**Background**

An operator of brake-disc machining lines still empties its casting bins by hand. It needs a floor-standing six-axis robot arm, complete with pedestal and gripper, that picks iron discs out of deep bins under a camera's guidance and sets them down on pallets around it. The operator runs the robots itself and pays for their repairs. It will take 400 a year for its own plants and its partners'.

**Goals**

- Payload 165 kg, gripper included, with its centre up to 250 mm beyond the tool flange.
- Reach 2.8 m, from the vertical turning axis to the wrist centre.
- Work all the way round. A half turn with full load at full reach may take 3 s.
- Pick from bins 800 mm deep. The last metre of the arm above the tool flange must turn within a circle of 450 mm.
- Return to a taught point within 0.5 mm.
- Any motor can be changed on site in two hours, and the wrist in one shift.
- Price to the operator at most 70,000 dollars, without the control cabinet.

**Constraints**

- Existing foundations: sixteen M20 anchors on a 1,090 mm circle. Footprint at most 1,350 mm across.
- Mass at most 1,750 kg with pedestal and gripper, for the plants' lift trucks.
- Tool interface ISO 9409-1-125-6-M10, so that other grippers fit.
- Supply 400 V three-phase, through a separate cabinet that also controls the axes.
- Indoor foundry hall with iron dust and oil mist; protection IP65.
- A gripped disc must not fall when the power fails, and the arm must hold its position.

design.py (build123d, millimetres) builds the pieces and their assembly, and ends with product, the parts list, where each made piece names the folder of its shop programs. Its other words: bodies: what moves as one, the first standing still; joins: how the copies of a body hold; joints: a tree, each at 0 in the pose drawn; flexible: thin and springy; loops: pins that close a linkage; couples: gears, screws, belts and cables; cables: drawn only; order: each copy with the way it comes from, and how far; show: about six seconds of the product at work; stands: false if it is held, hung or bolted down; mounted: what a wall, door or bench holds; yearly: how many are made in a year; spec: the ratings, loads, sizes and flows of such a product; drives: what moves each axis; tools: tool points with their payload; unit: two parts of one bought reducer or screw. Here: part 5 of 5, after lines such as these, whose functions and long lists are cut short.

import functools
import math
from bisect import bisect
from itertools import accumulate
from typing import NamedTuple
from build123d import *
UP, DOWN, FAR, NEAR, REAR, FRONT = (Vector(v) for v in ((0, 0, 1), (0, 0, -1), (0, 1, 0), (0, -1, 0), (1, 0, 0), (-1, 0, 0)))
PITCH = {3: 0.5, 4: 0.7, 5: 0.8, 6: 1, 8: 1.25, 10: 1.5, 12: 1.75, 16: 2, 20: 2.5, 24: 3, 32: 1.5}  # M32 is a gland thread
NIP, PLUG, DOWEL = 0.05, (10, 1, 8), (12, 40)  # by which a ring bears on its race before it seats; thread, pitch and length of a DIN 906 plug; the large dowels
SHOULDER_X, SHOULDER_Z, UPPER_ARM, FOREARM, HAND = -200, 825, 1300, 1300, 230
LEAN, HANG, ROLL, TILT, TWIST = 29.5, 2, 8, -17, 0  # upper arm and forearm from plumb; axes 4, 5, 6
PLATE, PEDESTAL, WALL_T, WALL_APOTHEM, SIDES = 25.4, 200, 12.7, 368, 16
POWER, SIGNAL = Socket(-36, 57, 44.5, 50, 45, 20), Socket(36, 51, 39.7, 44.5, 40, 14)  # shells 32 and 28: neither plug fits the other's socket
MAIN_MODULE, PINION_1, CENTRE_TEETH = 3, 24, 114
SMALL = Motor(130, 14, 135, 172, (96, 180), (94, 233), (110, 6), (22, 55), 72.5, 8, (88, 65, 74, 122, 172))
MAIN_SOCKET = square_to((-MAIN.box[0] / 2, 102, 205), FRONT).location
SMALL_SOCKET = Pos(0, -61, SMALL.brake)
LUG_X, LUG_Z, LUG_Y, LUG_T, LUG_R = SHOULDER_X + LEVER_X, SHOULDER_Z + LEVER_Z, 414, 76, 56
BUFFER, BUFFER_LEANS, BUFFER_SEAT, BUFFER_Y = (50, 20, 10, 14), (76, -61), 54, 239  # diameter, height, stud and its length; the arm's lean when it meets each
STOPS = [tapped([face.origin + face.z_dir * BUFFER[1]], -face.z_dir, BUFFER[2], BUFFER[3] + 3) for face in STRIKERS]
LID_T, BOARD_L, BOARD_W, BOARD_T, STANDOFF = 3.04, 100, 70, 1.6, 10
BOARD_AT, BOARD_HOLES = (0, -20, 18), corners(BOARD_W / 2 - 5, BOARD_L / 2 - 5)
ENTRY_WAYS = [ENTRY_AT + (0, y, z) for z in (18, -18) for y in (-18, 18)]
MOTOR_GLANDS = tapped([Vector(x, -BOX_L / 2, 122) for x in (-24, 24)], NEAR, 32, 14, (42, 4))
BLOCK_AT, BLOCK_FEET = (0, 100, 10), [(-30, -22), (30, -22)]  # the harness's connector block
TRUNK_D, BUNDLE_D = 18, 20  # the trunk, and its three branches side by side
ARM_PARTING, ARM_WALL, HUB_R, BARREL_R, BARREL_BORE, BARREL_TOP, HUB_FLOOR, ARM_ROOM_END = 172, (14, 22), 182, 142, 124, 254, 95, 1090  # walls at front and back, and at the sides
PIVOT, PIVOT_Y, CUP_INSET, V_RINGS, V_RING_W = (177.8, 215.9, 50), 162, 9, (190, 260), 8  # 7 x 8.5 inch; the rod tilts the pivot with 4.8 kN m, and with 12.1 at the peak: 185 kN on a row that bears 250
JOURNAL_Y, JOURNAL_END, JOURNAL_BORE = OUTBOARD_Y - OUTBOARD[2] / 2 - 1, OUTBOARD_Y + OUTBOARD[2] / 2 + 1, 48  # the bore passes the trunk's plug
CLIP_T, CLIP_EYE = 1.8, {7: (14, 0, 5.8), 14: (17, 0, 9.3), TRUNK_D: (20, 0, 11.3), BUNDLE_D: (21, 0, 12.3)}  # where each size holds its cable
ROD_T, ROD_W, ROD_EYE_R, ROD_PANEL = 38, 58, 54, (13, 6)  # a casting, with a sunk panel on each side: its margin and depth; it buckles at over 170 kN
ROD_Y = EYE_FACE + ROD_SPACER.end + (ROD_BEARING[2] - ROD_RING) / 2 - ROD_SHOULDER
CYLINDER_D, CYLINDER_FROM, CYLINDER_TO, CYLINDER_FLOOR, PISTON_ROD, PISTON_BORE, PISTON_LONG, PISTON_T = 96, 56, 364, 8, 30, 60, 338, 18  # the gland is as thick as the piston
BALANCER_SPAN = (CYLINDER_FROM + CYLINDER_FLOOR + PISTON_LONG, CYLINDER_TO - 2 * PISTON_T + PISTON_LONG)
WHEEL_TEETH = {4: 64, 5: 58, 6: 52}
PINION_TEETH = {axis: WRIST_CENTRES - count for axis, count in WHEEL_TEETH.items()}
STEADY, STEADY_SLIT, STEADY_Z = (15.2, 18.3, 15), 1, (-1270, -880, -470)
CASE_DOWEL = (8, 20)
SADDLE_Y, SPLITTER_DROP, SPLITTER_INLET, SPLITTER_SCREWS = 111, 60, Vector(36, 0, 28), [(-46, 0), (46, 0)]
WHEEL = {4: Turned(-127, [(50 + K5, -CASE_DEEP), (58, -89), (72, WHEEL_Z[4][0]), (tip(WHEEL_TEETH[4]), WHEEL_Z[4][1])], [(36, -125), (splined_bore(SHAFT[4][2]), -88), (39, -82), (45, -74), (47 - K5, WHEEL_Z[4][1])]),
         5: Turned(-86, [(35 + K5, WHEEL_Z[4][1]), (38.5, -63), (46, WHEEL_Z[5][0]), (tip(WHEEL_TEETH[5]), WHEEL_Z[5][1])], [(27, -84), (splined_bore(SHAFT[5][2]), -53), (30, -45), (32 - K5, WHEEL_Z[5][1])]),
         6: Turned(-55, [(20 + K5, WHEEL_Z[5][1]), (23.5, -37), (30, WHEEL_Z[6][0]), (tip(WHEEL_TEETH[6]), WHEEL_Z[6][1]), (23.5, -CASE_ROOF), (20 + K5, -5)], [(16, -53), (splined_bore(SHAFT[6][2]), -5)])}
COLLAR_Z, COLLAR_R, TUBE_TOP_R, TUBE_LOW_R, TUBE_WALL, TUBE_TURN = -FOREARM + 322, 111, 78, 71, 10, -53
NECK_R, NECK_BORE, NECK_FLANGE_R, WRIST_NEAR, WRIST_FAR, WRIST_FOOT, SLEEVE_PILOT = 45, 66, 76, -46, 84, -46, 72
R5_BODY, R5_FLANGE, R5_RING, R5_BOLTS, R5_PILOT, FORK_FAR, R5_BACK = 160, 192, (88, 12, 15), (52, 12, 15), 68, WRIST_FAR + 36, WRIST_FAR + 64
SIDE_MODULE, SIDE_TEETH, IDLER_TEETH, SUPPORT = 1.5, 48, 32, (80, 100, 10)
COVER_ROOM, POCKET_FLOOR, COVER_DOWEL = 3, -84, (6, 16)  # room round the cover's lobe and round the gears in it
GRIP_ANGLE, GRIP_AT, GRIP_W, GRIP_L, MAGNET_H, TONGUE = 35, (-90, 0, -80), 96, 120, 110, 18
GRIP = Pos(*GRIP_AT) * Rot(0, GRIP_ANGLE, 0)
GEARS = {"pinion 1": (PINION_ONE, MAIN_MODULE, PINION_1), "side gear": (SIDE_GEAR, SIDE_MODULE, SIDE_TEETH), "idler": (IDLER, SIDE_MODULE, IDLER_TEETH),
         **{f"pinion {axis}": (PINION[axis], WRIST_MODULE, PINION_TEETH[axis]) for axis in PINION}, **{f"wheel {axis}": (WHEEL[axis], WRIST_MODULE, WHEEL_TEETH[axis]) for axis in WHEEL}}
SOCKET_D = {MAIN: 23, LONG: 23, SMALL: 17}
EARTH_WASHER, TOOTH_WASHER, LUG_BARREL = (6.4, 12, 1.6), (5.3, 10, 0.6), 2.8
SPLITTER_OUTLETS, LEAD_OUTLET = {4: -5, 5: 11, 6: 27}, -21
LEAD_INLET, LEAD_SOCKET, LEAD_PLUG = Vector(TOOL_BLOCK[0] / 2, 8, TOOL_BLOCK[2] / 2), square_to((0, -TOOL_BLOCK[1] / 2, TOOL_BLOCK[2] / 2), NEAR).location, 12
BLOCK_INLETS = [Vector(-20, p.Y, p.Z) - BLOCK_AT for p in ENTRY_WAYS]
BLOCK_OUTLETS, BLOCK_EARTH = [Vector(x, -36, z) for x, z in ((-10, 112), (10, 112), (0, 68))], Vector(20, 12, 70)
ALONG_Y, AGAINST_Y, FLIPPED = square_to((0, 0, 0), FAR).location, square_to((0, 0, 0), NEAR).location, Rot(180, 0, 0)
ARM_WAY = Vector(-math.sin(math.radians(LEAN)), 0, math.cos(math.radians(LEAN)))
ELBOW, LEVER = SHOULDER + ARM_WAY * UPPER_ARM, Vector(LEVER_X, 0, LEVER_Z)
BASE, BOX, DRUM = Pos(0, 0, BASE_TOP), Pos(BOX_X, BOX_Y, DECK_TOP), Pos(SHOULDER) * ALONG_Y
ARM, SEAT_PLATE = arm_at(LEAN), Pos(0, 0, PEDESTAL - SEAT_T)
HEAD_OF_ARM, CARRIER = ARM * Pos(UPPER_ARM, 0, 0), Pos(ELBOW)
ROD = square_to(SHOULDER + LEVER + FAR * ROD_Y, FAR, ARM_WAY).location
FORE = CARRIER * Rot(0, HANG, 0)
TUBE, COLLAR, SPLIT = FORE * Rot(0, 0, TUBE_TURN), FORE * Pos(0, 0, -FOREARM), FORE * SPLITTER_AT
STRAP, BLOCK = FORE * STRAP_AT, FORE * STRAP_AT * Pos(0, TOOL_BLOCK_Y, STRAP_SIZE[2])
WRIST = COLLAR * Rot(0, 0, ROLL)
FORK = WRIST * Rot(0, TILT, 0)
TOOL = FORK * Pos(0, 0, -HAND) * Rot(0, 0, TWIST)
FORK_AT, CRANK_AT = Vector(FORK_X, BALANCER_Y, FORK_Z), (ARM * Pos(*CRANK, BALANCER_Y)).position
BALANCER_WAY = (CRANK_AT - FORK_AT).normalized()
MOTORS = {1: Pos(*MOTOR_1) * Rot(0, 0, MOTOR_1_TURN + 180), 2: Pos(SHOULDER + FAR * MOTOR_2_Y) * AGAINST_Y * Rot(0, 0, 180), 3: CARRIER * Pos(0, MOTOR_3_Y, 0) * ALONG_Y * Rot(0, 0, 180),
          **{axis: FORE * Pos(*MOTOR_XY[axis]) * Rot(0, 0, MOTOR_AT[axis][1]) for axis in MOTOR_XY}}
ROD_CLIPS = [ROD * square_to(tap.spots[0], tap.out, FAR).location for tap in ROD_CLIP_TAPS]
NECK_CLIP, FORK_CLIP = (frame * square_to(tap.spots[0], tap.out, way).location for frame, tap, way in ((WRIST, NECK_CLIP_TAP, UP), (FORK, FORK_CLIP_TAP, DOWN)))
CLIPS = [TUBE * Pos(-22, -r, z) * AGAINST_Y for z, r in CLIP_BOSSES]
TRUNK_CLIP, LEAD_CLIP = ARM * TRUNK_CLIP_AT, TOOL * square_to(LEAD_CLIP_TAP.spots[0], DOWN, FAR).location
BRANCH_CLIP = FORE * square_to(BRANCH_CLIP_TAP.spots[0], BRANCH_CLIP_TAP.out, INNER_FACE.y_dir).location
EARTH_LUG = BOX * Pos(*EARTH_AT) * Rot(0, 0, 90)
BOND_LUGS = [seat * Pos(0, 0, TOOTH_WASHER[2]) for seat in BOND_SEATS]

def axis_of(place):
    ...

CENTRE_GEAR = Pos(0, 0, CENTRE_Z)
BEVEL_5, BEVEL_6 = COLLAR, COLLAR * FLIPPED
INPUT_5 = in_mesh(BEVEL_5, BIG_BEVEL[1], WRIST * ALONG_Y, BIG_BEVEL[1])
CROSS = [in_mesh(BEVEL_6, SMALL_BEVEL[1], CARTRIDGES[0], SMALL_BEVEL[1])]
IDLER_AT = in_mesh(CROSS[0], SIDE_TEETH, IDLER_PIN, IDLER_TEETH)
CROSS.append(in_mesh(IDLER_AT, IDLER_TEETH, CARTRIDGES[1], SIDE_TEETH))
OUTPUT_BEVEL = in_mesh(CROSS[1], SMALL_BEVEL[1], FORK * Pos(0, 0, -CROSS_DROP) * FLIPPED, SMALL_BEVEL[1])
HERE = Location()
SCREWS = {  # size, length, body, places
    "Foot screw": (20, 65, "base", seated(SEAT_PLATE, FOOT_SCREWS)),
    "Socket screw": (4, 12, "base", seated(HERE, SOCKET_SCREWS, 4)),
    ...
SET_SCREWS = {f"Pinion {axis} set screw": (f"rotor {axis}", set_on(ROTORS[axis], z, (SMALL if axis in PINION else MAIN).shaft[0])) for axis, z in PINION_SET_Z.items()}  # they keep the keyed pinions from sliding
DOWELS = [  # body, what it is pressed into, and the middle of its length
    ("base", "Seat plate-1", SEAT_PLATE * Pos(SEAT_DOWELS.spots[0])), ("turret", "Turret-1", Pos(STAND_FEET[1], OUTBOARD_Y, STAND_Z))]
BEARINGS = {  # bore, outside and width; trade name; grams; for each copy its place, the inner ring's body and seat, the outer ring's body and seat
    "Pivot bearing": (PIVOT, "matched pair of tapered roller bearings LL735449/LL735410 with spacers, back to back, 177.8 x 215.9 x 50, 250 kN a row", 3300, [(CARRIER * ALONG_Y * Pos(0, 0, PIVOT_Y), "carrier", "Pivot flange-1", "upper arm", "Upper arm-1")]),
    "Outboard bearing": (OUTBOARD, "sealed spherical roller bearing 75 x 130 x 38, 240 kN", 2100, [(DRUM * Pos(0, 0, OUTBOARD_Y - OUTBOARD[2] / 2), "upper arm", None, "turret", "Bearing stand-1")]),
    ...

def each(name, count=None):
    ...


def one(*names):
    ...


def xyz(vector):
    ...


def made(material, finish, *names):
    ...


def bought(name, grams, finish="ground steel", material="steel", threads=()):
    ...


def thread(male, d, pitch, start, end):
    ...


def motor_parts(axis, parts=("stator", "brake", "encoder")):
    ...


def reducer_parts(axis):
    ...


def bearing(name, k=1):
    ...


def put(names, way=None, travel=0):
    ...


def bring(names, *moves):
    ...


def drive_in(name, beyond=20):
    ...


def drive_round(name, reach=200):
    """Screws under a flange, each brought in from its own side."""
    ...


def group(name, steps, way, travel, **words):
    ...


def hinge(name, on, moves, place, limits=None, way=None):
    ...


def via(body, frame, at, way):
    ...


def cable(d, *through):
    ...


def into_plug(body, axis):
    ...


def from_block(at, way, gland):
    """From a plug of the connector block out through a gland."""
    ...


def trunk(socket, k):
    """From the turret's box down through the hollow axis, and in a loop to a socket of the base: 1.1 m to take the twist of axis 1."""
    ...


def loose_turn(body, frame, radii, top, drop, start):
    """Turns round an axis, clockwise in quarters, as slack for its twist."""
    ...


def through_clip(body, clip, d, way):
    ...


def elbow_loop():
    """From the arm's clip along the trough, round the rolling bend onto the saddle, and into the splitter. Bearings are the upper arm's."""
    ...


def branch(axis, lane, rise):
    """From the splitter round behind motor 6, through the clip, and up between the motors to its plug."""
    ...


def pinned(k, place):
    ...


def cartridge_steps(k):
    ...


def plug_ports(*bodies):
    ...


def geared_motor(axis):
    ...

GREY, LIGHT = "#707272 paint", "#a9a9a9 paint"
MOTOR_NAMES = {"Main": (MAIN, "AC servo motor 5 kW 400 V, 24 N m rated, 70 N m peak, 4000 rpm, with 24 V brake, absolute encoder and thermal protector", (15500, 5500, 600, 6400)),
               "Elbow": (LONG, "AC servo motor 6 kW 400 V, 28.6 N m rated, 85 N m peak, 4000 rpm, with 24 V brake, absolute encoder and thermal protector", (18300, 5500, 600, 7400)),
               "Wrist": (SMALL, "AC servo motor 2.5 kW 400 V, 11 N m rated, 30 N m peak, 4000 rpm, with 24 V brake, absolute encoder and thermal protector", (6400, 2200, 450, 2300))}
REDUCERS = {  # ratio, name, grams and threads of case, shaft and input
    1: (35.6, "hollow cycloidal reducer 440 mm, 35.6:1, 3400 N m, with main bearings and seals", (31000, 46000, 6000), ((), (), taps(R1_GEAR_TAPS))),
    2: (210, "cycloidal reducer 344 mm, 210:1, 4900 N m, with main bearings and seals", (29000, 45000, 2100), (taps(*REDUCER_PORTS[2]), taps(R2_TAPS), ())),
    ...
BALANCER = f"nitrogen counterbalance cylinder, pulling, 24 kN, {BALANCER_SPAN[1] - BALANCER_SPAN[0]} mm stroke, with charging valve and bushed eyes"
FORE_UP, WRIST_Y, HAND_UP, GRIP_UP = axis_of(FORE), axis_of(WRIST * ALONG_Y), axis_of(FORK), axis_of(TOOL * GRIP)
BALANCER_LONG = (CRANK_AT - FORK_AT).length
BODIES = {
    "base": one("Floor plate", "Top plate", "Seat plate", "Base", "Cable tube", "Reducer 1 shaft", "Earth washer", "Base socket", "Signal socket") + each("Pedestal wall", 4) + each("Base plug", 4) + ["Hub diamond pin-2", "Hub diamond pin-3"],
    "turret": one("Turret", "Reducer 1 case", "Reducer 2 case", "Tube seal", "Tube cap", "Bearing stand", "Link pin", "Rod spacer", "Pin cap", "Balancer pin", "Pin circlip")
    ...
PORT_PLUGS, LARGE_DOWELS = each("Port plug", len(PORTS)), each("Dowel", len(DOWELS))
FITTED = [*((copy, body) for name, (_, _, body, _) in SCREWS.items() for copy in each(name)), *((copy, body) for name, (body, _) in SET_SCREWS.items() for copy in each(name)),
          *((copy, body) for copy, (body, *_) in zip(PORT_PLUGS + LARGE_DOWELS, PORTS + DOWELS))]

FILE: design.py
RINGS = [(ring_, body, seat) for name, (_, _, _, places) in BEARINGS.items() for k, place in enumerate(places) for ring_, body, seat in zip(bearing(name, k + 1), place[1::2], place[2::2])]
BONDED_RINGS = one("Shaft 4 bearing outer ring", "Foot bearing outer ring", "Support bearing outer ring")  # retaining compound

WRIST_STEPS = [
    put("Wrist housing-1"),
    *group("middle shaft", [put("Shaft 5-1"), put(bearing("Neck bearing", 1), -FORE_UP, 290), put("Neck sleeve-1", -FORE_UP, 290),
                            put(bearing("Neck bearing", 2), -FORE_UP, 45), put("Large mitre gear-1", -FORE_UP, 35)], FORE_UP, 290),
    *group("inner shaft", [put("Shaft 6-1"), *(put(bush, FORE_UP, -z) for bush, z in zip(each("Steady bush", 3), STEADY_Z)),
                           put("Spline stub-1", FORE_UP, 30), put("Stub pin-1", Plane(FORE).x_dir, 20), put("Small mitre gear-1", -FORE_UP, 40), pinned(1, BEVEL_6)], -FORE_UP, 1400),
    *group("foot cap", [put("Foot cap-1"), put(bearing("Foot bearing"), FORE_UP, 15)], -FORE_UP, 40), drive_in("Foot cap screw"),
    put(reducer_parts(4), FORE_UP, 1020), *drive_round("Neck screw"), put("Shaft 4-1", FORE_UP, 930),
    put("Wrist fork-1", -HAND_UP, 200),
    *group("reducer 5", [put(reducer_parts(5)), put("Large mitre gear-2", -WRIST_Y, 35)], WRIST_Y, 100), drive_in("Reducer 5 shaft screw"),
    put("Reducer cover-1", WRIST_Y, 20), drive_in("Reducer 5 case screw"),
    *group("upper cartridge", cartridge_steps(1), -WRIST_Y, 70), drive_in("Upper cartridge screw"), put(bearing("Support bearing"), -WRIST_Y, 40),
    *group("lower cartridge", cartridge_steps(2), -WRIST_Y, 70), drive_in("Lower cartridge screw"),
    *(step for k in (1, 2) for step in (put(f"Key-{k}", Plane(CROSS[k - 1]).x_dir, 8), put(f"Side gear-{k}", -WRIST_Y, 25), put(f"Gear circlip-{k}", -WRIST_Y, 8))),
    put("Idler pin-1", -WRIST_Y, 25), *group("idler", [put("Idler-1"), put(bearing("Idler bearing"), -WRIST_Y, 15)], -WRIST_Y, 20),
    put(one("Cover dowel", "Cover diamond pin"), -WRIST_Y, 15), put("Gear cover-1", -WRIST_Y, 30), drive_in("Gear cover screw"),
    *group("reducer 6", [put(reducer_parts(6)), put("Small mitre gear-4", HAND_UP, 25), pinned(4, OUTPUT_BEVEL)], -HAND_UP, 70), drive_in("Reducer 6 case screw"),
    put("Tool flange-1", -HAND_UP, 15), drive_in("Tool flange screw"), *plug_ports("wrist", "fork")]
FOREARM_STEPS = [put("Forearm housing-1"), put("Shaft seal-1", -FORE_UP, 45), put(one("Case dowel", "Case diamond pin"), FORE_UP, 15), put("Forearm tube-1", -FORE_UP, 15), drive_in("Tube screw")]
WHEEL_STEPS = [  # the three wheels are pressed together on the bench, where the bearings' rings can be backed up
    put("Wheel 4-1"), put(bearing("Shaft 4 bearing"), -FORE_UP, 45), put("Wheel 5 seal-1", FORE_UP, 25),
    *group("wheel 5", [put("Wheel 5-1"), put(bearing("Shaft 5 bearing"), -FORE_UP, 30), put("Wheel 6 seal-1", FORE_UP, 20)], FORE_UP, 30),
    *group("wheel 6", [put("Wheel 6-1"), put(bearing("Shaft 6 bearing", 1), -FORE_UP, 25), put(bearing("Shaft 6 bearing", 2), FORE_UP, 15)], FORE_UP, 25)]
ORDER = [
    {"group": "footing", "steps": [put("Floor plate-1"), *(put(wall, UP, 20) for wall in each("Pedestal wall", 4)), put("Top plate-1", UP, 30), put("Seat plate-1", UP, 50),
                                   put([LARGE_DOWELS[0], "Hub diamond pin-3"], UP, 30), put("Base-1", UP, 30), drive_in("Foot screw", PEDESTAL)]},
    put("@footing"),
    put([*each("Base plug", 4), "Hub diamond pin-2"], UP, 30), put("Cable tube-1", UP, 40), put(one("Base socket", "Signal socket"), REAR, 55), drive_in("Socket screw"), put("Earth washer-1", REAR, 30), drive_in("Base earth screw"),
    put(reducer_parts(1), UP, 230), drive_in("Reducer 1 shaft screw"), put("Centre gear-1", UP, 100), drive_in("Centre gear screw"),
    *group("turret", [put("Turret-1"), put("Tube seal-1", DOWN, 130)], UP, 150), *drive_round("Reducer 1 case screw", 450), *geared_motor(1),
    put([*each("Grease plug", 2), "Tube cap-1", LARGE_DOWELS[1]], UP, 35), *(put(buffer, stop.out, 35) for buffer, stop in zip(each("Buffer", 2), STOPS)),
    put(reducer_parts(2), FAR, 40), drive_in("Reducer 2 case screw"), put(motor_parts(2, ("stator", "brake", "encoder", "rotor")), NEAR, 320), drive_in("Motor 2 screw"),
    *group("upper arm", [put("Upper arm-1"), put("Hub diamond pin-1", NEAR, 30)], FAR, 25), drive_in("Hub screw", 170),
    {"group": "hub cover", "steps": [put("Hub cover-1"), put("Grommet-1", FAR, 20)]}, bring(["@hub cover"], FAR * 40, (REAR + UP) * 400), bring(each("Hub cover screw"), FAR * 110, (REAR + UP) * 400),
    bring(["Bearing stand-1"], UP * 22, FAR * 50), put(bearing("Outboard bearing"), FAR, 50), bring(each("Stand screw"), DOWN * 140, FAR * 400),
    put(each("Keeper washer", 3), FAR, 20), drive_in("Keeper screw"),
    put("Trunk clip-1", NEAR, 10), drive_in("Trunk clip screw"), put("Trunk trough-1", NEAR, 10), put(each("Guide washer", 2), NEAR, 15), drive_in("Trough screw"),
    put(bearing("Pivot bearing"), NEAR, 80), put("Cup shim-1", NEAR, 35), put("Bearing retainer-1", NEAR, 35), drive_in("Retainer screw"), put("Large face seal-1", FAR, 15),
    *group("elbow drive", [put("Elbow carrier-1"), put(reducer_parts(3), NEAR, 120), *group("pivot flange", [put("Pivot flange-1"), put(each("Flange plug", 4), FAR, 20)], NEAR, 15), drive_in("Reducer 3 case screw"),
                           put(motor_parts(3, ("stator", "brake", "encoder", "rotor")), FAR, 90), drive_in("Motor 3 screw")], FAR, 80),
    put("Cone shim-1", NEAR, 30), put("Clamp ring-1", NEAR, 30), drive_in("Clamp ring screw"), put("Small face seal-1", NEAR, 15),
    put("Rod spacer-1", NEAR, 10), put("Rod spacer-2", FAR, 10),
    *group("tie rod", [put("Tie rod-1"), *(put(bearing("Rod bearing", k), FAR, 40) for k in (1, 2)), put(each("Rod circlip", 2), FAR, 15),
                       *(put(copy, axis_of(clip), 20) for name in ("Rod clip", "Rod clip screw") for copy, clip in zip(each(name, 2), ROD_CLIPS)),
                       put("Tooth washer-10", NEAR, 10), put("Earth lug-3", NEAR, 10), drive_in("Rod earth screw")], (REAR + UP).normalized(), 200,
           turn={"at": xyz((ROD * Pos(UPPER_ARM / 2, 0, ROD_T / 2)).position), "axis": xyz(ARM_WAY.cross(FAR)), "angle": 0.4}),  # it comes in askew, to pass the two spacers
    put("Link pin-1", NEAR, 118), put("Pin cap-1", FAR, 15), drive_in("Lug pin screw"), put("Link pin-2", FAR, 120), put("Pin cap-2", NEAR, 70), drive_in("Lever pin screw", 60),
    put("Tooth washer-9", UP, 10), put("Earth lug-2", UP, 10), drive_in("Turret earth screw"),
    put(one("Balancer barrel", "Balancer rod"), (REAR + UP * 2).normalized(), 150), put(each("Balancer pin", 2), FAR, 135), bring(each("Pin circlip", 2), NEAR * 6, UP * 150),  # the balancer is charged once it is pinned
    *group("trunnion", [put("Trunnion-1"), put(each("Trunnion dowel", 8)[:4], NEAR, 25), put(each("Trunnion dowel", 8)[4:], FAR, 25)], NEAR, 140),
    *group("forearm", FOREARM_STEPS, NEAR, 20), drive_in("Trunnion screw"), *group("wheels", WHEEL_STEPS, FORE_UP, 45), put("Gear case-1", FORE_UP, 190), drive_in("Gear case screw"),
    *group("wrist", WRIST_STEPS, -FORE_UP, 1000), *drive_round("Collar screw"),
    put("Trunk saddle-1", FORE_UP, 190), put(each("Guide washer", 4)[2:], FORE_UP, 40), drive_in("Saddle screw", 40), put("Splitter-1", axis_of(SPLIT), 30), drive_in("Splitter screw", 80),
    put("Branch clip-1", axis_of(BRANCH_CLIP), 10), drive_in("Branch clip screw"), *geared_motor(4), *geared_motor(5), *geared_motor(6),
    *group("tool block", [put("Block strap-1"), put("Tool block-1", axis_of(STRAP), 10), drive_in("Tool block screw")], axis_of(STRAP), 30), drive_in("Strap screw"), put("Lead plug-1", axis_of(BLOCK * LEAD_SOCKET), 14),
    put(each("Cable clip", 3), axis_of(CLIPS[0]), 10), drive_in("Clip screw"), put("Cable clip-5", axis_of(NECK_CLIP), 10), drive_in("Neck clip screw"), put("Cable clip-6", axis_of(FORK_CLIP), 10), drive_in("Fork clip screw"),
    put("Tool dowel-1", -HAND_UP, 20), *group("bracket", [put("Gripper bracket-1"), put("Centring ring-1", HAND_UP, 15)], -HAND_UP, 20), put(each("Bracket screw"), -HAND_UP, 130), put("Magnet-1", -GRIP_UP, 10), drive_in("Magnet screw"),
    put("Cable clip-4", -HAND_UP, 10), drive_in("Lead clip screw"),
    *group("box", [put("Junction box-1"), put("Cable entry-1", FRONT, 20), drive_in("Entry screw"), put(each("Large gland", 2), NEAR, 20), put(each("Standoff", 4), UP, 160), put("Battery board-1", UP, 150), drive_in("Board screw", 150),
                   put("Connector block-1", UP, 170), drive_in("Block screw", 160), put("Earth lug-1", UP, 160), drive_in("Box earth screw", 150)], UP, 20),
    drive_in("Box screw", 160), put("Lid gasket-1", UP, 10), put(each("Lid spacer", 8), UP, 10), put(one("Large lid", "Small lid"), UP, 10), put(each("Tooth washer", 8), UP, 10), drive_in("Lid screw"),
    *(put(plug, axis_of(MOTORS[axis] * (MAIN_SOCKET if axis < 4 else SMALL_SOCKET)), 14) for axis, plug in zip(MOTORS, each("Main motor plug", 3) + each("Wrist motor plug", 3))),
    *plug_ports("base", "turret", "upper arm", "carrier", "forearm")]

CABLES = [
    trunk(POWER, 0), trunk(SIGNAL, 1),
    cable(3.5, *(via("turret", EARTH_LUG, (x, 0, LUG_BARREL), REAR) for x in (10, 24)), via("turret", BOX, (48, 118, 44), UP),
          *(via("turret", BOX * Pos(*BLOCK_AT), BLOCK_EARTH + REAR * x, FRONT) for x in (8, -8))) | {"finish": "yellow plastic"},
    cable(3.5, *(via("turret", BOND_LUGS[0], (x, 0, LUG_BARREL), REAR) for x in (10, 24)), via("turret", HERE, (200, 352, 700), UP), via("turret", HERE, (LUG_X - 8, ROD_Y - 22, LUG_Z), (-0.3, 0, 1)),
          *(via("tie rod", BOND_LUGS[1], (x, 0, LUG_BARREL), FRONT) for x in (24, 10))) | {"finish": "yellow plastic"},
    cable(8, via("turret", BOX * Pos(*BLOCK_AT), BLOCK_OUTLETS[2] + FAR * 8, NEAR), via("turret", BOX, (0, 44, 78), NEAR), via("turret", BOX * Pos(*BOARD_AT), (0, 36, 28), DOWN), via("turret", BOX * Pos(*BOARD_AT), (0, 36, 18), DOWN)),
    cable(14, *from_block(BLOCK_OUTLETS[0], NEAR, MOTOR_GLANDS.spots[0]), via("turret", HERE, (385, -305, 790), (0.5, 0, 0.87)), via("turret", HERE, (395, -250, 838), (-0.3, 1, 0)),
          via("turret", HERE, (335, -205, 836), (-1, 0, 0)), *into_plug("turret", 1)),
    cable(14, *from_block(BLOCK_OUTLETS[1], NEAR, MOTOR_GLANDS.spots[1]), via("turret", HERE, (335, -325, 735), FRONT), via("turret", HERE, (100, -325, 723), FRONT), *into_plug("turret", 2)),
    cable(14, *from_block(BLOCK_INLETS[3], FRONT, ENTRY_WAYS[3]), via("turret", HERE, (195, 115, 668), FAR), via("turret", HERE, (200, 250, 668), (0.1, 1, 0.1)), via("turret", HERE, (222, 330, 770), (0.1, 0.15, 1)),
          via("turret", HERE, (LUG_X + 14, ROD_Y - 32, LUG_Z), (-0.35, 0.1, 1)), *through_clip("tie rod", ROD_CLIPS[0], 14, FAR),
          *(via("tie rod", ROD, (x, ROD_W / 2 + 9, z), (1, lean, 0.16)) for x, z, lean in ((340, -6, 0.04), (510, ROD_T + 9, 0.05))), *through_clip("tie rod", ROD_CLIPS[1], 14, NEAR),
          via("carrier", CARRIER, LEVER + FAR * 520, (-0.4, 1, 0.3)), *into_plug("carrier", 3)),
    cable(TRUNK_D, *from_block(BLOCK_INLETS[2], FRONT, ENTRY_WAYS[2]), via("turret", HERE, (150, 110, 666), FAR), via("turret", HERE, (150, 290, 668), (0, 1, 0.1)), via("turret", HERE, (50, 392, 706), (-1, 0, 0.4)),
          via("turret", HERE, (-135, 384, 806), (-1, 0, 0.4)), *(via("upper arm", ARM, (0, 0, z), DOWN) for z in (JOURNAL_END + 4, BARREL_TOP)), via("upper arm", ARM, (90, 0, 176), REAR), via("upper arm", ARM, (831, -9, 176), REAR),
          via("upper arm", ARM, (892, -26, 139), (1, -0.9, -2.4)), via("upper arm", ARM, (935, -44, 106), (1, -0.15, -0.2)), *elbow_loop()),
    branch(4, (4.6, -2.6), (6, 72)), branch(5, (0, 5.3), (16, 50)), branch(6, (-4.6, -2.6), (-4, 58)),
    cable(7, *(via("forearm", SPLIT, (LEAD_OUTLET, 0, z), UP) for z in (SPLITTER_INLET.Z, 56)), via("forearm", FORE, (222, 66, 10), (0.1, -0.6, 1)), via("forearm", FORE, (232, 4, 116), (0, -0.3, 1)),
          *(via("forearm", BLOCK, LEAD_INLET + REAR * x, FRONT) for x in (8, -8))),
    cable(7, *(via("forearm", BLOCK * LEAD_SOCKET, (0, 0, z), UP) for z in (14, 190)), via("forearm", FORE, (112, -84, -160), (-1, -0.6, -0.3)), via("forearm", FORE, (-24, -108, -176), (-1, 0.3, -0.1)),
          *(via("forearm", clip, CLIP_EYE[7], NEAR) for clip in CLIPS), via("forearm", TUBE, (-8, -102, COLLAR_Z + 74), (0, -1, -0.7)), via("forearm", TUBE, (-8, -COLLAR_R - 12, COLLAR_Z + 20), DOWN),
          *loose_turn("wrist", WRIST, (*[96] * 5, 88, 76), 238, 7, 130), *through_clip("wrist", NECK_CLIP, 7, FAR), via("wrist", WRIST, (-52, 88, 148), (0.6, 1, -0.3)),
          via("wrist", WRIST, (0, R5_BACK + 24, 60), DOWN), via("fork", FORK, (0, R5_BACK + 24, 0), DOWN), via("fork", FORK, (-44, 148, -112), (-0.1, -1, -0.8)), *through_clip("fork", FORK_CLIP, 7, NEAR),
          *loose_turn("fork", FORK, (122, *[140] * 7, 126), -138, 5.5, 50), via("flange", TOOL, (128, 16, 22), (0, -0.7, -1)), via("flange", TOOL, (78, 0, -TONGUE - CLIP_EYE[7][2]), FRONT),
          via("flange", LEAD_CLIP, Vector(CLIP_EYE[7]) + NEAR * 6, NEAR), via("flange", TOOL, (16, 0, -52), DOWN), via("flange", TOOL, (19, 0, -128), DOWN),
          *(via("flange", TOOL * GRIP, (GRIP_L / 2 + x, 0, -24), FRONT) for x in (30, -14)))]

product = {
    "name": "Six-axis bin-picking robot, 165 kg",
    "yearly": 400,
    "pieces": {
        **made("mild steel S235", LIGHT, "Floor plate", "Pedestal wall"),
        **made("structural steel S355", LIGHT, "Top plate", "Seat plate"),
        **made("ductile iron", LIGHT, "Base"),  # EN-GJS-500-7, as are the links
        **made("ductile iron", GREY, "Turret", "Upper arm", "Hub cover", "Elbow carrier", "Pivot flange", "Tie rod", "Forearm housing", "Forearm tube", "Wrist housing", "Wrist fork"),
        **made("aluminium A356", GREY, "Junction box", "Gear case", "Gear cover"),
        **made("aluminium 5052-H32", GREY, "Large lid", "Small lid"),
        **made("aluminium 6061-T6", GREY, "Reducer cover", "Gripper bracket"),
        **made("structural steel S355", GREY, "Bearing stand", "Block strap"),
        **made("steel C45", "blackened steel", "Cable tube", "Clamp ring", "Rod spacer", "Pin cap", "Neck sleeve", "Foot cap", "Cartridge", "Tool flange", "Centring ring"),
        **made("steel C45", GREY, "Bearing retainer"), **made("steel C45", "steel", "Trunnion"), **made("steel DC01", "ground steel", "Cup shim", "Cone shim"),
        **made("alloy steel 42CrMo4", "steel", "Link pin", "Balancer pin", "Cross shaft", "Shaft 4", "Shaft 5", "Shaft 6", "Spline stub", "Centre gear"),
        **made("case-hardening steel 16MnCr5", "steel", *(name.capitalize() for name in GEARS)),
        **made("FR4", "green", "Battery board"),
        **made("foam", "black rubber", "Lid gasket", "Tube cap"),  # closed-cell EPDM
        **made("acetal (POM)", "black plastic", "Trunk trough", "Trunk saddle"),
        **{f"{kind} motor {part}": bought(name, grams[k], GREY, threads=[thread(True, SOCKET_D[motor], 1, socket.position, (socket * Pos(0, 0, 12)).position)] * (part == "brake"))
           for kind, (motor, name, grams) in MOTOR_NAMES.items() for socket in [SMALL_SOCKET if motor is SMALL else MAIN_SOCKET] for k, part in enumerate(("stator", "brake", "encoder", "rotor"))},
        **{f"{kind} motor plug": bought(f"M{d} hybrid servo plug, keyed, 630 V {amps} A, with brake and encoder contacts", grams, "nickel", "brass", [thread(False, d, 1, (0, 0, 2), (0, 0, 12))])
           for kind, d, amps, grams in (("Main", 23, 30, 65), ("Wrist", 17, 16, 40))},
        **{f"Reducer {axis} {part}": bought(name, grams[k], GREY if k == 0 else "ground steel", threads=threads[k]) for axis, (_, name, grams, threads) in REDUCERS.items() for k, part in enumerate(("case", "shaft", "input"))},
        **{f"{name} {part} ring": bought(trade, round(grams * share, 1), material="bearing steel") for name, (_, trade, grams, _) in BEARINGS.items() for part, share in zip(("inner", "outer"), (0.55, 0.45) if name == "Rod bearing" else (0.28, 0.72))},
        **{name: {"bought": f"ISO4762 M{size}x{length}", "finish": "blackened steel"} for name, (size, length, _, _) in SCREWS.items()},
        **{name: {"bought": "ISO4026 M6x8"} for name in SET_SCREWS},
        "Base plug": {"bought": "ISO4026 M10x10"}, "Flange plug": {"bought": "ISO4026 M10x10"}, "Earth washer": {"bought": "ISO7089 M6"},
        "Port plug": bought("taper screw plug DIN906 M10x1, steel, hexagon socket 5", 3.9, "zinc steel", threads=[thread(True, *PLUG[:2], (0, 0, 0), (0, 0, -PLUG[2]))]),
        "Dowel": {"bought": "ISO2338 12x40"}, "Trunnion dowel": bought("hardened dowel pin 10 m6 x 30, steel, ISO 8734", 18.5),
        "Tooth washer": bought("serrated lock washer DIN 6798 A M5, steel", 0.3, "zinc steel"),
        "Rod circlip": bought("bore circlip DIN 472 68 x 2.5, groove 71 x 2.65", 20, "blackened spring steel", "spring steel") | {"flexible": True},
        "Keeper washer": bought("large washer ISO 7093 8.4 x 24 x 2, steel", 6.2, "zinc steel"),
        "Earth lug": bought("crimp ring terminal M5, yellow, 4-6 mm2", 1.5, "yellow plastic", "copper"),
        "Lid spacer": bought("plain spacer 5.3 x 8 x 2, brass", 0.5, "brass", "brass"),
        "Steady bush": bought("slit guide ring of 1.55 x 15 strip, carbon-filled PTFE", 2.5, "black plastic", "ptfe") | {"flexible": True},
        "Grommet": bought("slit rubber sealing plug for a 48 mm bore and an 18 mm cable", 30, "black rubber", "rubber"),
        "Trunk clip": bought("rubber-lined one-hole steel cable clamp for 18 mm, M5", 14, "zinc steel"),
        "Branch clip": bought("rubber-lined one-hole steel cable clamp for 20 mm, M5", 15, "zinc steel"), "Guide washer": {"bought": "ISO7089 M5"},
        "Rod clip": bought("rubber-lined one-hole steel cable clamp for 14 mm, M5", 11, "zinc steel"),
        "Balancer barrel": bought(BALANCER, 11000, GREY), "Balancer rod": bought(BALANCER, 3000, "chrome"),
        "Large mitre gear": bought("hardened mitre gear, module 2, 30 teeth, bore 25 with 6 splines", 250),
        "Small mitre gear": bought("hardened mitre gear, module 2, 20 teeth, bore 15", 95),
        "Spring pin": bought("slotted spring pin ISO 8752 5 x 28, heavy duty, 17.54 kN", 2.6, "oiled spring steel", "spring steel"),
        "Key": bought("parallel key DIN6885 B 5 x 5 x 12, steel C45", 2.3),

        "Gear circlip": bought("shaft circlip DIN 471 15 x 1, groove 14.3 x 1.1", 0.7, "blackened spring steel", "spring steel") | {"flexible": True},
        "Pin circlip": bought("shaft circlip DIN 471 25 x 1.2, groove 23.9 x 1.3", 1.9, "blackened spring steel", "spring steel") | {"flexible": True},
        "Idler pin": {"bought": "ISO2338 12x30"}, "Tool dowel": {"bought": "ISO2338 10x20"}, "Case dowel": {"bought": "ISO2338 8x20"}, "Stub pin": {"bought": "ISO2338 4x14"},
        "Cover dowel": {"bought": "ISO2338 6x16"},
        **{f"{name} diamond pin": bought(f"diamond locating pin {d} x {length}, shank p6, head e7, steel, hardened and ground", grams) for name, (d, length), grams in (("Hub", DOWEL, 28), ("Case", CASE_DOWEL, 6), ("Cover", COVER_DOWEL, 2.7))},
        "Tube seal": bought("rotary shaft seal 120 x 150 x 12, type A, nbr", 140, "black rubber", "rubber"),
        "Shaft seal": bought("rotary shaft seal 50 x 72 x 8, type A, nbr", 37, "black rubber", "rubber"),
        "Wheel 5 seal": bought("rotary shaft seal 35 x 45 x 7, type A, nbr", 10, "black rubber", "rubber"),
        "Wheel 6 seal": bought("rotary shaft seal 20 x 30 x 7, type A, nbr", 6, "black rubber", "rubber"),
        **{f"{size} face seal": bought(f"V-ring seal, slim section, for a {bore} mm shaft, nbr", grams, "black rubber", "rubber") for size, bore, grams in zip(("Small", "Large"), V_RINGS, (26, 34))},
        "Grease plug": bought("screw plug M20 with captive seal, steel, hexagon socket 10", 38, "blackened steel", threads=[thread(True, 20, PITCH[20], (0, 0, 0), (0, 0, -12))]),
        "Buffer": bought("polyurethane stop buffer 50 x 20, 95 Shore A, with M10 stud", 75, "black rubber", "rubber", [thread(True, BUFFER[2], PITCH[BUFFER[2]], (0, 0, 0), (0, 0, -BUFFER[3]))]),
        "Base socket": bought("flanged circular power socket, shell 32, keyed, 500 V 46 A, with cable clamp", 240, "nickel", "aluminium"),
        "Signal socket": bought("flanged circular signal socket, shell 28, keyed, 37 poles, with cable clamp", 170, "nickel", "aluminium"),
        "Large gland": bought("split screw-in cable gland M32x1.5, for a 14 mm lead with its plug on", 32, "grey plastic", "pa6", [thread(True, 32, 1.5, (0, 0, 0), (0, 0, -9))]),
        "Cable entry": bought("split cable entry plate, round, 100 mm, with four slit grommets and strain relief", 140, "grey plastic", "pa6"),
        "Lead plug": bought("M12 power plug, keyed, 63 V 12 A", 22, "nickel", "brass", [thread(False, LEAD_PLUG, 1, (0, 0, 2), (0, 0, 12))]),
        "Standoff": bought("hexagon standoff M3 x 10, male-female, brass", 2, "brass", "brass", [thread(True, 3, 0.5, (0, 0, 0), (0, 0, -6)), thread(False, 3, 0.5, (0, 0, STANDOFF), (0, 0, 3))]),
        "Cable clip": bought("one-hole steel cable clamp for 7 mm, M5", 6, "zinc steel"),
        "Connector block": bought("harness connector block, 7 keyed plugs, 630 V 30 A", 520, "black plastic", "pa6"),
        "Splitter": bought("moulded harness splitter, 1 to 4, 630 V 16 A", 150, "black plastic", "pa6"),
        "Tool block": bought("moulded connector block with an M12 power socket, 63 V 12 A", 90, "black plastic", "pa6", [thread(True, LEAD_PLUG, 1, LEAD_SOCKET.position, (LEAD_SOCKET * Pos(0, 0, 12)).position)]),
        "Magnet": bought("electro-permanent gripping magnet 120 x 96 x 110, 24 V 6 A pulse, 2.5 kN", 8200, GREY)},
    "bodies": {body: names + [copy for copy, home, *_ in FITTED + RINGS if home == body] for body, names in BODIES.items()},
    "joins": [*([wall, plate, "weld"] for wall in each("Pedestal wall", 4) for plate in one("Floor plate", "Top plate")),  # MAG fillets, and plug welds in the slots
              ["Seat plate-1", "Top plate-1", "weld"],  # MAG all round: a fillet of 10 below, and a butt weld 5 deep above
              ["Hub diamond pin-2", "Base-1", "press"], ["Hub diamond pin-3", "Seat plate-1", "press"],
              *([dowel, "Forearm housing-1", "press"] for dowel in one("Case dowel", "Case diamond pin")), *([dowel, "Wrist fork-1", "press"] for dowel in one("Cover dowel", "Cover diamond pin")),
              *([dowel, "Trunnion-1", "press"] for dowel in each("Trunnion dowel", 8)),
              *([dowel, seat, "press"] for dowel, (_, seat, _) in zip(LARGE_DOWELS, DOWELS)), *([ring_, seat, "glue" if ring_ in BONDED_RINGS else "press"] for ring_, _, seat in RINGS if seat),
              *([*one(a, b), "press"] for a, b in (("Tube seal", "Turret"), ("Tube cap", "Turret"), ("Shaft seal", "Forearm housing"), ("Wheel 5 seal", "Wheel 4"), ("Wheel 6 seal", "Wheel 5"), ("Grommet", "Hub cover"),
                                                   ("Small face seal", "Clamp ring"), ("Large face seal", "Upper arm"), ("Idler pin", "Wrist fork"), ("Tool dowel", "Tool flange"), ("Centring ring", "Gripper bracket"),
                                                   ("Hub diamond pin", "Upper arm"), ("Spline stub", "Shaft 6"), ("Stub pin", "Shaft 6"))),
              *([*one(a, b), "glue"] for a, b in (("Cable tube", "Base"), ("Neck sleeve", "Wrist housing"), ("Shaft 4", "Reducer 4 input"), ("Large mitre gear", "Shaft 5"))),  # retaining compound
              ["Large mitre gear-2", "Reducer 5 input-1", "glue"], *([bush, "Shaft 6-1", "snap"] for bush in each("Steady bush", 3)),
              ["Balancer pin-1", "Turret-1", "press"], ["Balancer pin-2", "Upper arm-1", "press"],
              *([f"Spring pin-{k + 1}", copy, "press"] for k, shaft in enumerate(("Shaft 6-1", "Cross shaft-1", "Cross shaft-2", "Reducer 6 input-1")) for copy in (shaft, f"Small mitre gear-{k + 1}")),
              *([f"Gear circlip-{k}", f"Cross shaft-{k}", "snap"] for k in (1, 2)), *([f"Pin circlip-{k}", f"Balancer pin-{k}", "snap"] for k in (1, 2)),
              *([clip, "Tie rod-1", "snap"] for clip in each("Rod circlip", 2))],
    "joints": [
        hinge("axis 1", "base", "turret", BASE * Pos(0, 0, 60), [-180, 180]),
        hinge("axis 2", "turret", "upper arm", DRUM, [-60 - LEAN, 75 - LEAN], NEAR),  # 60 back to 75 forward; the parallelogram's dead centres lie at 82.5 back and 97.5 forward
        hinge("carrier", "upper arm", "carrier", CARRIER * ALONG_Y * Pos(0, 0, PIVOT_Y + PIVOT[2] / 2)),
        hinge("tie rod", "turret", "tie rod", ROD * Pos(0, 0, ROD_T / 2)),
        hinge("balancer", "turret", "balancer barrel", Pos(FORK_AT) * ALONG_Y),
        {"name": "piston", "type": "slide", "on": "balancer barrel", "moves": "balancer rod", "at": xyz(FORK_AT + BALANCER_WAY * CYLINDER_TO), "axis": xyz(BALANCER_WAY),
         "range": [round(span - BALANCER_LONG, 1) for span in BALANCER_SPAN]},
        hinge("axis 3", "carrier", "forearm", CARRIER * ALONG_Y * Pos(0, 0, 290), [-32, 218]),  # against the level carrier; where forearm and upper arm fold together, the controller limits axes 2 and 3 as a pair
        hinge("axis 4", "forearm", "wrist", COLLAR * Pos(0, 0, 340), [-360 - ROLL, 360 - ROLL]),  # axes 4 and 6 have no stop; the gripper's lead sets their range
        hinge("axis 5", "wrist", "fork", WRIST * ALONG_Y, [-125 - TILT, 125 - TILT]),
        hinge("axis 6", "fork", "flange", FORK * Pos(0, 0, -190), [-360, 360]),
        hinge("centre gear", "turret", "centre gear", CENTRE_GEAR),
        *(hinge(f"rotor {axis}", body, f"rotor {axis}", MOTORS[axis]) for axis, body in zip(MOTORS, ("turret", "turret", "carrier", "forearm", "forearm", "forearm"))),
        hinge("shaft 4", "forearm", "shaft 4", FORE * Pos(0, 0, -98)),
        hinge("shaft 5", "wrist", "shaft 5", WRIST * Pos(0, 0, 170)), hinge("input 5", "wrist", "input 5", INPUT_5 * Pos(0, 0, WRIST_FAR + 28)),
        hinge("shaft 6", "wrist", "shaft 6", WRIST * Pos(0, 0, -38)), hinge("cross shaft 1", "wrist", "cross shaft 1", CROSS[0] * Pos(0, 0, 49)),
        hinge("idler", "fork", "idler", IDLER_AT * Pos(0, 0, 73)), hinge("cross shaft 2", "fork", "cross shaft 2", CROSS[1] * Pos(0, 0, 49)),
        hinge("input 6", "fork", "input 6", FORK * Pos(0, 0, -188))],
    "loops": [{"between": ["tie rod", "carrier"], "at": xyz((ROD * Pos(UPPER_ARM, 0, ROD_T / 2)).position), "axis": xyz(FAR)},
              {"between": ["balancer rod", "upper arm"], "at": xyz(CRANK_AT), "axis": xyz(FAR)}],
    # The shafts of axes 5 and 6 also turn with the axes before them, and the controller makes up for it; these ratios leave that out
    "couples": [
        *({"follows": follows, "drive": f"axis {axis}", "ratio": way * REDUCERS[axis][0], "between": one(f"Reducer {axis} input", f"Reducer {axis} {output}"), "unit": True}
          for axis, follows, output, way in ((1, "centre gear", "shaft", 1), (2, "rotor 2", "shaft", 1), (3, "rotor 3", "shaft", 1), (4, "shaft 4", "shaft", 1), (5, "input 5", "case", -1), (6, "input 6", "shaft", 1))),
        {"follows": "rotor 1", "drive": "centre gear", "ratio": -CENTRE_TEETH / PINION_1, "between": one("Pinion 1", "Centre gear")},
        {"follows": "shaft 5", "drive": "input 5", "ratio": -1, "between": each("Large mitre gear", 2)},
        {"follows": "cross shaft 2", "drive": "input 6", "ratio": 1, "between": ["Small mitre gear-3", "Small mitre gear-4"]},
        {"follows": "idler", "drive": "cross shaft 2", "ratio": -SIDE_TEETH / IDLER_TEETH, "between": ["Idler-1", "Side gear-2"]},
        {"follows": "cross shaft 1", "drive": "idler", "ratio": -IDLER_TEETH / SIDE_TEETH, "between": ["Side gear-1", "Idler-1"]},
        {"follows": "shaft 6", "drive": "cross shaft 1", "ratio": 1, "between": ["Small mitre gear-1", "Small mitre gear-2"]},
        *({"follows": f"rotor {axis}", "drive": f"shaft {axis}", "ratio": -WHEEL_TEETH[axis] / PINION_TEETH[axis], "between": one(f"Pinion {axis}", f"Wheel {axis}")} for axis in WHEEL)],
    # At full reach, with 165 kg centred 250 beyond the flange, axis 2 is asked for 7,800 N m, of which the balancer takes 4,450; axis 3 for 4,050.
    # Motor 6 turns with axis 4 as well as with axis 5
    "drives": [{"joint": f"axis {axis}", "by": motor_parts(axis, ("stator", "rotor")), "rated": rated, "peak": peak, "speed": speed, "brake": True, **({"with": f"axis {axis - 1}"} if axis > 4 else {})}
               for axis, rated, peak, speed in ((1, 3200, 8500, 110), (2, 4000, 11700, 100), (3, 4800, 9250, 110), (4, 980, 2450, 140), (5, 980, 2450, 155), (6, 590, 1470, 230))],
    "tools": [{"on": "Tool flange-1", "at": xyz(TOOL.position), "payload_kg": 165}],
    # The cabinet, left out, feeds the base's two sockets and fuses each rail; its stop button and the fence's switch drop the drives' contactor and the brakes.
    # Earth: the cabinet's own lead to the base's earth screw; a core of the power trunk to the connector block, and from there to the box's earth screw and, in each lead, to its motor's frame.
    # The lids are earthed through their screws' serrated washers; a lead bonds the tie rod, whose bearings are lined with PTFE, to the turret.
    # 400 V, 3 x 30 A and 3 x 16 A peak: six drives - power trunk - connector block - leads to motors 1, 2, 3, and forearm trunk - splitter - motors 4, 5, 6.
    # 24 V, 6 A: six brake outputs, in the same leads. 24 V, 6 A pulse: the magnet's output - forearm trunk - splitter - gripper lead.
    # 5 V, 1 A: six encoder inputs, which also read the motors' thermal protectors - signal trunk - connector block - the motors' leads. 3.6 V, 0.4 mA: the battery board holds their count for over a year with the power off.
    # The gripper's lead is clipped to each link of the wrist, crosses axis 5 on its centre, and lies in two loose turns round each of axes 4 and 6.
    "cables": CABLES,
    "order": ORDER,
    "show": [{"move": {"axis 2": -24, "axis 3": 55, "axis 5": -38}, "seconds": 1.2},
             {"move": {"axis 1": 180, "axis 2": -10, "axis 3": 70, "axis 4": -8, "axis 5": -55, "axis 6": 90}, "seconds": 2},
             {"move": {"axis 2": 15, "axis 3": 50, "axis 5": -35, "axis 4": 60}, "seconds": 0.9},
             {"move": {"axis 1": 0, "axis 2": -24, "axis 3": 55, "axis 4": 0, "axis 5": -38, "axis 6": 0}, "seconds": 2},
             {"move": {"axis 2": 0, "axis 3": 0, "axis 5": 0}, "seconds": 1.2}],
    "stands": False, "mounted": ["Floor plate-1"],  # by the site's sixteen M20 anchors
    "spec": {"grams": 1530000, "volts": 400,  # an estimated 1,220 kg for the robot, and 310 kg of pedestal and gripper
             "loads": [{"on": "Tool flange-1", "newtons": 1620, "way": xyz(DOWN), "at": xyz(TOOL.position)}], "mates": [["Tool flange-1", "PCD 125"]]}}
